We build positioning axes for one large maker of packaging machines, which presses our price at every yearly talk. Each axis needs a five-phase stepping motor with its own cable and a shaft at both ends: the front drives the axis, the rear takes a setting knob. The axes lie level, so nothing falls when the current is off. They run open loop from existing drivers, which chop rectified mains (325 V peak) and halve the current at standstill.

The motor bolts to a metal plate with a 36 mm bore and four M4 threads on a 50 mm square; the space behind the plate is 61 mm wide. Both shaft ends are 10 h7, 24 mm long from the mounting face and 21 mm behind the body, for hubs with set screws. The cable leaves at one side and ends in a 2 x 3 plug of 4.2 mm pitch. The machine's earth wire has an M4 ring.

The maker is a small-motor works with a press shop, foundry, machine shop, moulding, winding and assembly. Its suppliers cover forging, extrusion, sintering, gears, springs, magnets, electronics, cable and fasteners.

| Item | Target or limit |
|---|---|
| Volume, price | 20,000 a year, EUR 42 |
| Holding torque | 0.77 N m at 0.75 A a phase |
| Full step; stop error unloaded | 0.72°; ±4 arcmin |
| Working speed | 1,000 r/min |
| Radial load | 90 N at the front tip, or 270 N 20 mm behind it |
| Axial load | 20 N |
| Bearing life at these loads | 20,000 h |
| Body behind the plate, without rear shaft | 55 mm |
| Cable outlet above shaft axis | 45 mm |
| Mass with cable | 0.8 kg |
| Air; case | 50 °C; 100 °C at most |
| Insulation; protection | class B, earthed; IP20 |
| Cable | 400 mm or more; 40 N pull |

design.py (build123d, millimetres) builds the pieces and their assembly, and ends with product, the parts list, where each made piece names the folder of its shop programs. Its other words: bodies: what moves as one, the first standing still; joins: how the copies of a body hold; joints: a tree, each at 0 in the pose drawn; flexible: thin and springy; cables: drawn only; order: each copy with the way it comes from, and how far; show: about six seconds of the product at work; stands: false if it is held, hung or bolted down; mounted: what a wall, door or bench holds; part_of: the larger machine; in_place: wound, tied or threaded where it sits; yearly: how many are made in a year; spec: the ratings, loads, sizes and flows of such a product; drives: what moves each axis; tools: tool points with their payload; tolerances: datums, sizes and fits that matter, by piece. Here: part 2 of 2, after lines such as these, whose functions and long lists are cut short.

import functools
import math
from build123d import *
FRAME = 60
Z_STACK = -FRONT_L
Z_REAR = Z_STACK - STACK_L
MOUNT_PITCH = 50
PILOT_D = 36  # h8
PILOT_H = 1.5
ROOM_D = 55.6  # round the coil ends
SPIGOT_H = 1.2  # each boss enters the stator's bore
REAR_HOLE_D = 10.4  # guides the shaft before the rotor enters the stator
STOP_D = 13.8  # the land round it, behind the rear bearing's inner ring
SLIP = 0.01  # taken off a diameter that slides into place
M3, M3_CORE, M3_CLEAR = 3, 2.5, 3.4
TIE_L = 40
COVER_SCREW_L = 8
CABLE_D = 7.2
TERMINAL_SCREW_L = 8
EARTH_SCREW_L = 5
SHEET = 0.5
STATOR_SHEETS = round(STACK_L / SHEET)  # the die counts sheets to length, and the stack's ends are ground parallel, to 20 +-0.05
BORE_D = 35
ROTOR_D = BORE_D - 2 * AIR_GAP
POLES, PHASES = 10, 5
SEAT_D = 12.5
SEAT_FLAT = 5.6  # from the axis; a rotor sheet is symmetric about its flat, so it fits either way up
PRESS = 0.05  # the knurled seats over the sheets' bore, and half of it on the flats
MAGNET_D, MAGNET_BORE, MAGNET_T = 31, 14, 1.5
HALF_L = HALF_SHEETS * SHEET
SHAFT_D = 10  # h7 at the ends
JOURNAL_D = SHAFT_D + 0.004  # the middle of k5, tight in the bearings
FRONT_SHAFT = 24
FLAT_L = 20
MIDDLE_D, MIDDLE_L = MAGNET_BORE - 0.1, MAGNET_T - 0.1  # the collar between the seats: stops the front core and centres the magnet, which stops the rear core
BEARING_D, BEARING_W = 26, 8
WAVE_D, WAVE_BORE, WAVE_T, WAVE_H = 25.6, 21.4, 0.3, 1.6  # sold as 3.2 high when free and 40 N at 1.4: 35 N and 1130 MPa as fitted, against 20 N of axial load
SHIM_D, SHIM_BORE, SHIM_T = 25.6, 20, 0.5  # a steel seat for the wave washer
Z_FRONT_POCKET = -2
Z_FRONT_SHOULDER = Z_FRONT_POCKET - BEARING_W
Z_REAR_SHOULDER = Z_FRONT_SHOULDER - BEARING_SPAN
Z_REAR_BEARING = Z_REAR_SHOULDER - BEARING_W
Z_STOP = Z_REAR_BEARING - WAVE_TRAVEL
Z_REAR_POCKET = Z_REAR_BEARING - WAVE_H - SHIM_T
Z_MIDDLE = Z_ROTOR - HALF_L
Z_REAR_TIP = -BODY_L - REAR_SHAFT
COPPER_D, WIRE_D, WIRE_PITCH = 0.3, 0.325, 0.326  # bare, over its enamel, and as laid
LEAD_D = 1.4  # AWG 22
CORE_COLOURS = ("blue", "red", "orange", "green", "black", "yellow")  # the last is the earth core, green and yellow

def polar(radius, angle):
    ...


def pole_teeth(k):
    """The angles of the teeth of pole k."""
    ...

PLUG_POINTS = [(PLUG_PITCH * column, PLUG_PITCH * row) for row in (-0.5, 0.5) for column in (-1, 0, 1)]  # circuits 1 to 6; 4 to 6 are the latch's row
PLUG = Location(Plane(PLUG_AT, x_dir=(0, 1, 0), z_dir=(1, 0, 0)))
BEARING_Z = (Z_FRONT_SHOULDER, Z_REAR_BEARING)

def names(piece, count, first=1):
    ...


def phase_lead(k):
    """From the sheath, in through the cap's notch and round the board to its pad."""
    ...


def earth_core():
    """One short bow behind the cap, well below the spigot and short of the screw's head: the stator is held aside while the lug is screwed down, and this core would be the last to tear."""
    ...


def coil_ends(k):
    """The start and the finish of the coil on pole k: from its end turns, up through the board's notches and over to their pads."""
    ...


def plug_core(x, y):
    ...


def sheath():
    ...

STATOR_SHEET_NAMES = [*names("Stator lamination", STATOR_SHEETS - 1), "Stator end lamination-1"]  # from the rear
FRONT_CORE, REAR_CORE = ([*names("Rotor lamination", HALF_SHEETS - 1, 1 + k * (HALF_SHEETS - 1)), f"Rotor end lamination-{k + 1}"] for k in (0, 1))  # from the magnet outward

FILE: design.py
ROTOR_STACK = [*reversed(FRONT_CORE), "Rotor magnet-1", *REAR_CORE]
INSULATORS = ("Rear slot insulator-1", "Front slot insulator-1")
FROM_FRONT, FROM_REAR = [1, 0, 0], [-1, 0, 0]
AXIS_AT, SHAFT_TIP = [0, 0, FRAME / 2], [FRONT_SHAFT, 0, FRAME / 2]
HOLDING_TORQUE = 0.77  # the rating, with four phases on and the air gap at its widest


def put(copies, way, travel):
    return {"put": [copies] if isinstance(copies, str) else copies, "from": way, "travel": travel}


def stacked(sheets, way):
    """The die presses each sheet onto the one before."""
    return [{"put": sheets[:1]}, *[put(sheet, way, 10) for sheet in sheets[1:]]]


def h_fit(band):
    """An h fit of that band, as [under, over] on a diameter that is drawn SLIP under its nominal size."""
    return [round(SLIP - band, 3), SLIP]


product = {
    "name": "Five-phase hybrid stepper motor, 60 mm frame, double shaft",
    "yearly": 20000,
    "pieces": {
        "Front bracket": {"folder": "front_bracket", "material": "aluminium A380", "finish": "aluminium"},
        "Rear bracket": {"folder": "rear_bracket", "material": "aluminium A380", "finish": "aluminium"},
        "Stator lamination": {"folder": "stator_lamination", "material": "electrical steel M400-50A", "finish": "black paint"},
        "Stator end lamination": {"folder": "stator_end_lamination", "material": "electrical steel M400-50A", "finish": "black paint"},
        "Rear slot insulator": {"folder": "rear_slot_insulator", "material": "PBT-GF30 V0", "finish": "white plastic"},
        "Front slot insulator": {"folder": "front_slot_insulator", "material": "PBT-GF30 V0", "finish": "white plastic"},
        "Coil": {"folder": "coil", "material": "copper", "finish": "copper", "flexible": True},  # soft wire while it is wound, stiff once varnished
        "Connection board": {"folder": "connection_board", "material": "FR4", "finish": "green plastic"},
        "Insulating cap": {"folder": "insulating_cap", "material": "PC V0", "finish": "clear"},
        "Shaft": {"folder": "shaft", "material": "stainless steel 303", "finish": "stainless steel"},
        "Rotor lamination": {"folder": "rotor_lamination", "material": "electrical steel M400-50A", "finish": "steel"},
        "Rotor end lamination": {"folder": "rotor_end_lamination", "material": "electrical steel M400-50A", "finish": "steel"},
        "Outlet cover": {"folder": "outlet_cover", "material": "PBT-GF30 V0", "finish": "#34353a plastic"},
        "Cable bush": {"folder": "cable_bush", "material": "rubber NBR", "finish": "black rubber"},
        "Rating label": {"folder": "rating_label", "material": "PET", "finish": "light grey plastic"},
        "Rotor magnet": {"bought": f"ring magnet {MAGNET_D} x {MAGNET_BORE} x {MAGNET_T}, to be magnetised along, neodymium N42SH, 150 C", "material": "neodymium magnet", "finish": "nickel", "grams": 6.8},
        "Bearing inner ring": {"bought": "BEARING 6000"},  # shielded and greased for life
        "Bearing outer ring": {"bought": "BEARING 6000"},
        "Wave washer": {"bought": f"wave spring washer for bearing 6000, {WAVE_D} x {WAVE_BORE} x {WAVE_T}, 40 N", "material": "spring steel", "finish": "bright steel", "grams": 0.365, "flexible": True},
        "Shim": {"bought": f"bearing shim {SHIM_BORE} x {SHIM_D} x {SHIM_T}, steel", "material": "steel strip, cold rolled", "finish": "steel", "grams": 0.8},
        "Tie screw": {"bought": f"pan head screw JIS B 1111 M3 x {TIE_L}, cross recess, precoated with thread lock", "material": "zinc steel", "finish": "zinc steel", "grams": 2.2,
                      "threads": [{"male": True, "d": M3, "pitch": 0.5, "from": [0, 0, 0], "to": [0, 0, -TIE_L]}]},
        "Cover screw": {"bought": f"ISO7045 M2.5x{COVER_SCREW_L}", "finish": "zinc steel"},  # fitted with thread lock
        "Earth screw": {"bought": f"ISO7045 M3x{EARTH_SCREW_L}", "finish": "zinc steel"},
        "Earth terminal screw": {"bought": f"ISO7045 M4x{TERMINAL_SCREW_L}", "finish": "zinc steel"},
        "Terminal washer": {"bought": "ISO7089 M4", "finish": "zinc steel"},
        "Earth lock washer": {"bought": "spring lock washer M3, DIN 7980, square section, 3.1 x 5.6 x 1", "material": "zinc steel", "finish": "zinc steel", "grams": 0.12},
        "Terminal lock washer": {"bought": "spring lock washer M4, DIN 7980, square section, 4.1 x 7 x 1.2", "material": "zinc steel", "finish": "zinc steel", "grams": 0.19},
        "Earth lug": {"bought": "bare crimp ring terminal 0.5 mm2, M3", "material": "copper, tinned", "finish": "tinned", "grams": 0.25},
        "Plug housing": {"bought": "Mini-Fit Jr. receptacle housing 5557-06R, 2 x 3, 4.2 mm pitch, 600 V", "material": "pa66", "finish": "white plastic", "grams": 1.4},
        "Socket contact": {"bought": "Mini-Fit Jr. female crimp terminal 5556T, AWG 18 to 24, 5 A", "material": "brass, tinned", "finish": "tinned", "grams": 0.13, "flexible": True},
        "Cable tie": {"bought": "cable tie 3.6 x 140, nylon, 180 N", "material": "pa66", "finish": "black plastic", "grams": 0.4, "flexible": True},
    },
    "bodies": {"stator": ["Rear bracket-1"], "rotor": ["Shaft-1", *ROTOR_STACK, *names("Bearing inner ring", 2)]},
    "joins": [
        *[[a, b, "glue"] for stack in (STATOR_SHEET_NAMES, ROTOR_STACK) for a, b in zip(stack, stack[1:])],  # bonding varnish between the pegs; epoxy on the magnet
        [INSULATORS[0], STATOR_SHEET_NAMES[0], "glue"], [INSULATORS[1], STATOR_SHEET_NAMES[-1], "glue"],  # the wound stator is dipped in varnish
        *[[coil, insulator, "glue"] for coil in names("Coil", POLES) for insulator in INSULATORS],
        ["Connection board-1", INSULATORS[0], "glue"], ["Insulating cap-1", INSULATORS[0], "glue"],
        *[[copy, "Shaft-1", "press"] for copy in FRONT_CORE + REAR_CORE + names("Bearing inner ring", 2)],
        *[[contact, "Plug housing-1", "snap"] for contact in names("Socket contact", 6)],
        ["Rating label-1", STATOR_SHEET_NAMES[STATOR_SHEETS // 2], "glue"],  # it sticks to the edges of many sheets
    ],
    "joints": [{"name": "shaft", "type": "hinge", "on": "stator", "moves": "rotor", "at": AXIS_AT, "axis": [1, 0, 0]}],
    "drives": [{"joint": "shaft", "by": [STATOR_SHEET_NAMES[STATOR_SHEETS - 10], FRONT_CORE[8]], "rated": HOLDING_TORQUE, "peak": HOLDING_TORQUE, "speed": 6000, "brake": False}],
    # Supply: one rail, the five-phase output of a separate mains driver, 325 V at its peak, chopped to 0.75 A a phase and 1.5 A a lead; fuse, overcurrent trip and stop circuit are the driver's.
    # Motor: plug pins 1 to 5 - five cores of AWG 22 (5 A) - the board's pads J1 to J5 - a pentagon of five phases, each two facing coils in series.
    # Earth: plug pin 6 - earth core - ring lug on the rear bracket - tie screws - front bracket; from both brackets' turned seats to the stack's bare ends, and by the pegs to every sheet.
    # There is no brake, encoder, sensor or fan.
    "cables": [
        {"d": CABLE_D, "finish": "#38373a rubber", "through": sheath()},
        *[{"d": LEAD_D, "finish": f"{colour} plastic", "through": phase_lead(k)} for k, colour in enumerate(CORE_COLOURS[:5])],
        {"d": LEAD_D, "finish": f"{CORE_COLOURS[5]} plastic", "through": earth_core()},
        *[{"d": LEAD_D, "finish": f"{colour} plastic", "through": plug_core(*at)} for at, colour in zip(PLUG_POINTS, CORE_COLOURS)],
        *[{"d": WIRE_D, "finish": "copper", "through": lead} for k in range(POLES) for lead in coil_ends(k)],
    ],
    "order": [
        {"group": "wound stator", "steps": [
            *stacked(STATOR_SHEET_NAMES, FROM_FRONT),  # cured, painted outside, and both ends ground bare
            put(INSULATORS[0], FROM_REAR, 30),
            put(INSULATORS[1], FROM_FRONT, 15),
            {"put": names("Coil", POLES), "in_place": "wound"},
            put("Connection board-1", FROM_REAR, 15),  # the coil ends are soldered, and all is dipped and baked in a jig that covers the stack's ends and the lead pads
            put("Insulating cap-1", FROM_REAR, 15),  # only after the bore is honed to size and washed, and the cable's cores are soldered and sealed
        ]},
        {"group": "front core", "steps": stacked(FRONT_CORE, FROM_FRONT)},
        {"group": "rear core", "steps": stacked(REAR_CORE, FROM_REAR)},
        {"group": "rotor", "steps": [
            {"put": ["Shaft-1"]},
            put("@front core", FROM_FRONT, 50),
            put("Rotor magnet-1", FROM_REAR, 55),
            put("@rear core", FROM_REAR, 55),  # then cured, and ground with its chamfers on the shaft's centres, to 0.01 of run-out
            put(["Bearing inner ring-1", "Bearing outer ring-1"], FROM_FRONT, 45),
            put(["Bearing inner ring-2", "Bearing outer ring-2"], FROM_REAR, 45),
        ]},
        {"group": "plug", "steps": [{"put": ["Plug housing-1"]}, put(names("Socket contact", 6), list(-Plane(PLUG).z_dir), 25)]},
        {"put": ["Rear bracket-1"]},
        *[put(copy, FROM_FRONT, 25) for copy in ("Earth lug-1", "Earth lock washer-1", "Earth screw-1", "Shim-1", "Wave washer-1")],
        put("@wound stator", FROM_FRONT, 25),
        put("@rotor", FROM_FRONT, 75),  # still unmagnetised; the closed motor is magnetised
        put("Front bracket-1", FROM_FRONT, 45),
        put(names("Tie screw", 4), FROM_REAR, 50),
        put("Cable bush-1", FROM_FRONT, 45),
        put("Outlet cover-1", FROM_FRONT, 45),
        put(names("Cover screw", 2), FROM_FRONT, 50),
        *[put(copy, FROM_REAR, 15) for copy in ("Terminal washer-1", "Terminal lock washer-1", "Earth terminal screw-1")],
        put("Rating label-1", [0, 1, 0], 5),
        put("@plug", [0, 1, 0], 20),
        {"put": ["Cable tie-1"], "in_place": "tied"},
    ],
    "show": [
        {"move": {"shaft": 90}, "seconds": 0.8},
        {"move": {"shaft": 180}, "seconds": 0.8},
        {"move": {"shaft": 900}, "seconds": 2.4, "steady": True},
        {"move": {"shaft": 0}, "seconds": 2},
    ],
    "tools": [{"on": "Shaft-1", "at": SHAFT_TIP, "payload_kg": 9}],
    "stands": False,  # in use it is bolted by its flange
    "mounted": ["Front bracket-1"],
    "part_of": "positioning axis",
    "spec": {"grams": 700, "ip": 20, "mates": [["Front bracket-1", f"holes {MOUNT_PITCH}"]],
             "ambient": 50, "celsius": [-10, 100],  # from a cold start to the hottest that the case may run
             "loads": [{"on": "Shaft-1", "newtons": 90, "way": [0, 0, -1], "at": SHAFT_TIP}, {"on": "Shaft-1", "newtons": 20, "way": FROM_REAR, "at": SHAFT_TIP},
                       {"on": "Shaft-1", "newtons": 270, "way": [0, 0, -1], "at": [FRONT_SHAFT - FLAT_L, 0, FRAME / 2]}, {"joint": "shaft", "newton_metres": HOLDING_TORQUE}]},
    "tolerances": {  # each bracket's seat, spigot (35 h6) and bearing pocket are turned in one chucking: at worst, with rotor and bearings, they take 0.04 of the air gap
        "Front bracket": {"general": "ISO 2768-mK", "datums": [[0, (ROOM_D + 2) / 2, Z_STACK], [BORE_D / 2, 0, Z_STACK - SPIGOT_H / 2]],
                          "features": [{"at": [0, 0, Z_FRONT_POCKET - BEARING_W / 2], "d": BEARING_D, "size": "H6", "position": 0.015, "ra": 0.8}, {"at": [BEARING_D / 2 - 1, 0, Z_FRONT_POCKET], "place": 0.05},
                                       {"at": [BORE_D / 2, 0, Z_STACK - SPIGOT_H / 2], "size": h_fit(0.016)}, {"at": [BORE_D / 2 - 2, 0, Z_STACK - SPIGOT_H], "place": 0.05},
                                       {"at": [PILOT_D / 2, 0, PILOT_H / 2], "size": "h8", "position": 0.075}]},
        "Rear bracket": {"general": "ISO 2768-mK", "datums": [[0, -(ROOM_D + 2) / 2, Z_REAR], [BORE_D / 2, 0, Z_REAR + SPIGOT_H / 2]],
                         "features": [{"at": [0, 0, Z_REAR_BEARING + BEARING_W / 2], "d": BEARING_D, "size": "H6", "position": 0.015, "ra": 0.8}, {"at": [BORE_D / 2, 0, Z_REAR + SPIGOT_H / 2], "size": h_fit(0.016)},
                                      {"at": [STOP_D / 2 - 0.5, 0, Z_STOP], "place": 0.05}, {"at": [WAVE_BORE / 2, 0, Z_REAR_POCKET], "place": 0.05},
                                      {"at": [BORE_D / 2 - 2, 0, Z_REAR + SPIGOT_H], "place": 0.05}, {"at": [REAR_HOLE_D / 2, 0, Z_REAR_POCKET], "size": "H9", "position": 0.05}]},
        "Shaft": {"general": "ISO 2768-mK", "datums": [[JOURNAL_D / 2, 0, z + BEARING_W / 2] for z in BEARING_Z],
                  "features": [*[{"at": [JOURNAL_D / 2, 0, z + BEARING_W / 2], "size": "js5", "ra": 0.4} for z in BEARING_Z],
                               *[{"at": [SHAFT_D / 2, 0, z], "size": h_fit(0.015), "position": 0.02, "ra": 0.8} for z in (FRONT_SHAFT - FLAT_L / 2, Z_REAR_TIP + FLAT_L / 2)],  # 10 h7
                               *[{"at": [0, -(SEAT_D + PRESS) / 2, z], "size": [-0.01, 0.03]} for z in (Z_MIDDLE + HALF_L / 2, Z_MIDDLE - MAGNET_T - HALF_L / 2)],
                               {"at": [0, SEAT_FLAT + PRESS / 2, Z_MIDDLE + HALF_L / 2], "place": 0.02}, {"at": [-SEAT_FLAT - PRESS / 2, 0, Z_MIDDLE - MAGNET_T - HALF_L / 2], "place": 0.02},
                               *[{"at": [0, -SHAFT_D / 2 - 0.5, z], "place": 0.03} for z in (Z_FRONT_SHOULDER, Z_REAR_SHOULDER)], {"at": [0, -MIDDLE_D / 2 + 0.3, Z_MIDDLE], "place": 0.05},
                               {"at": [MIDDLE_D / 2, 0, Z_MIDDLE - MIDDLE_L / 2], "size": "h9"}]},
        **{sheet: {"features": [{"at": [*polar(BORE_D / 2, pole_teeth(0)[0]), SHEET / 2], "size": "H5"}]} for sheet in ("Stator lamination", "Stator end lamination")},  # with the rotor's h5, an air gap of 0.06 to 0.071
        **{sheet: {"features": [{"at": [ROTOR_D / 2, 0, SHEET / 4], "size": "h5"}, {"at": [0, -SEAT_D / 2, SHEET / 2], "size": [-0.025, 0.025]}]} for sheet in ("Rotor lamination", "Rotor end lamination")},
    },
}
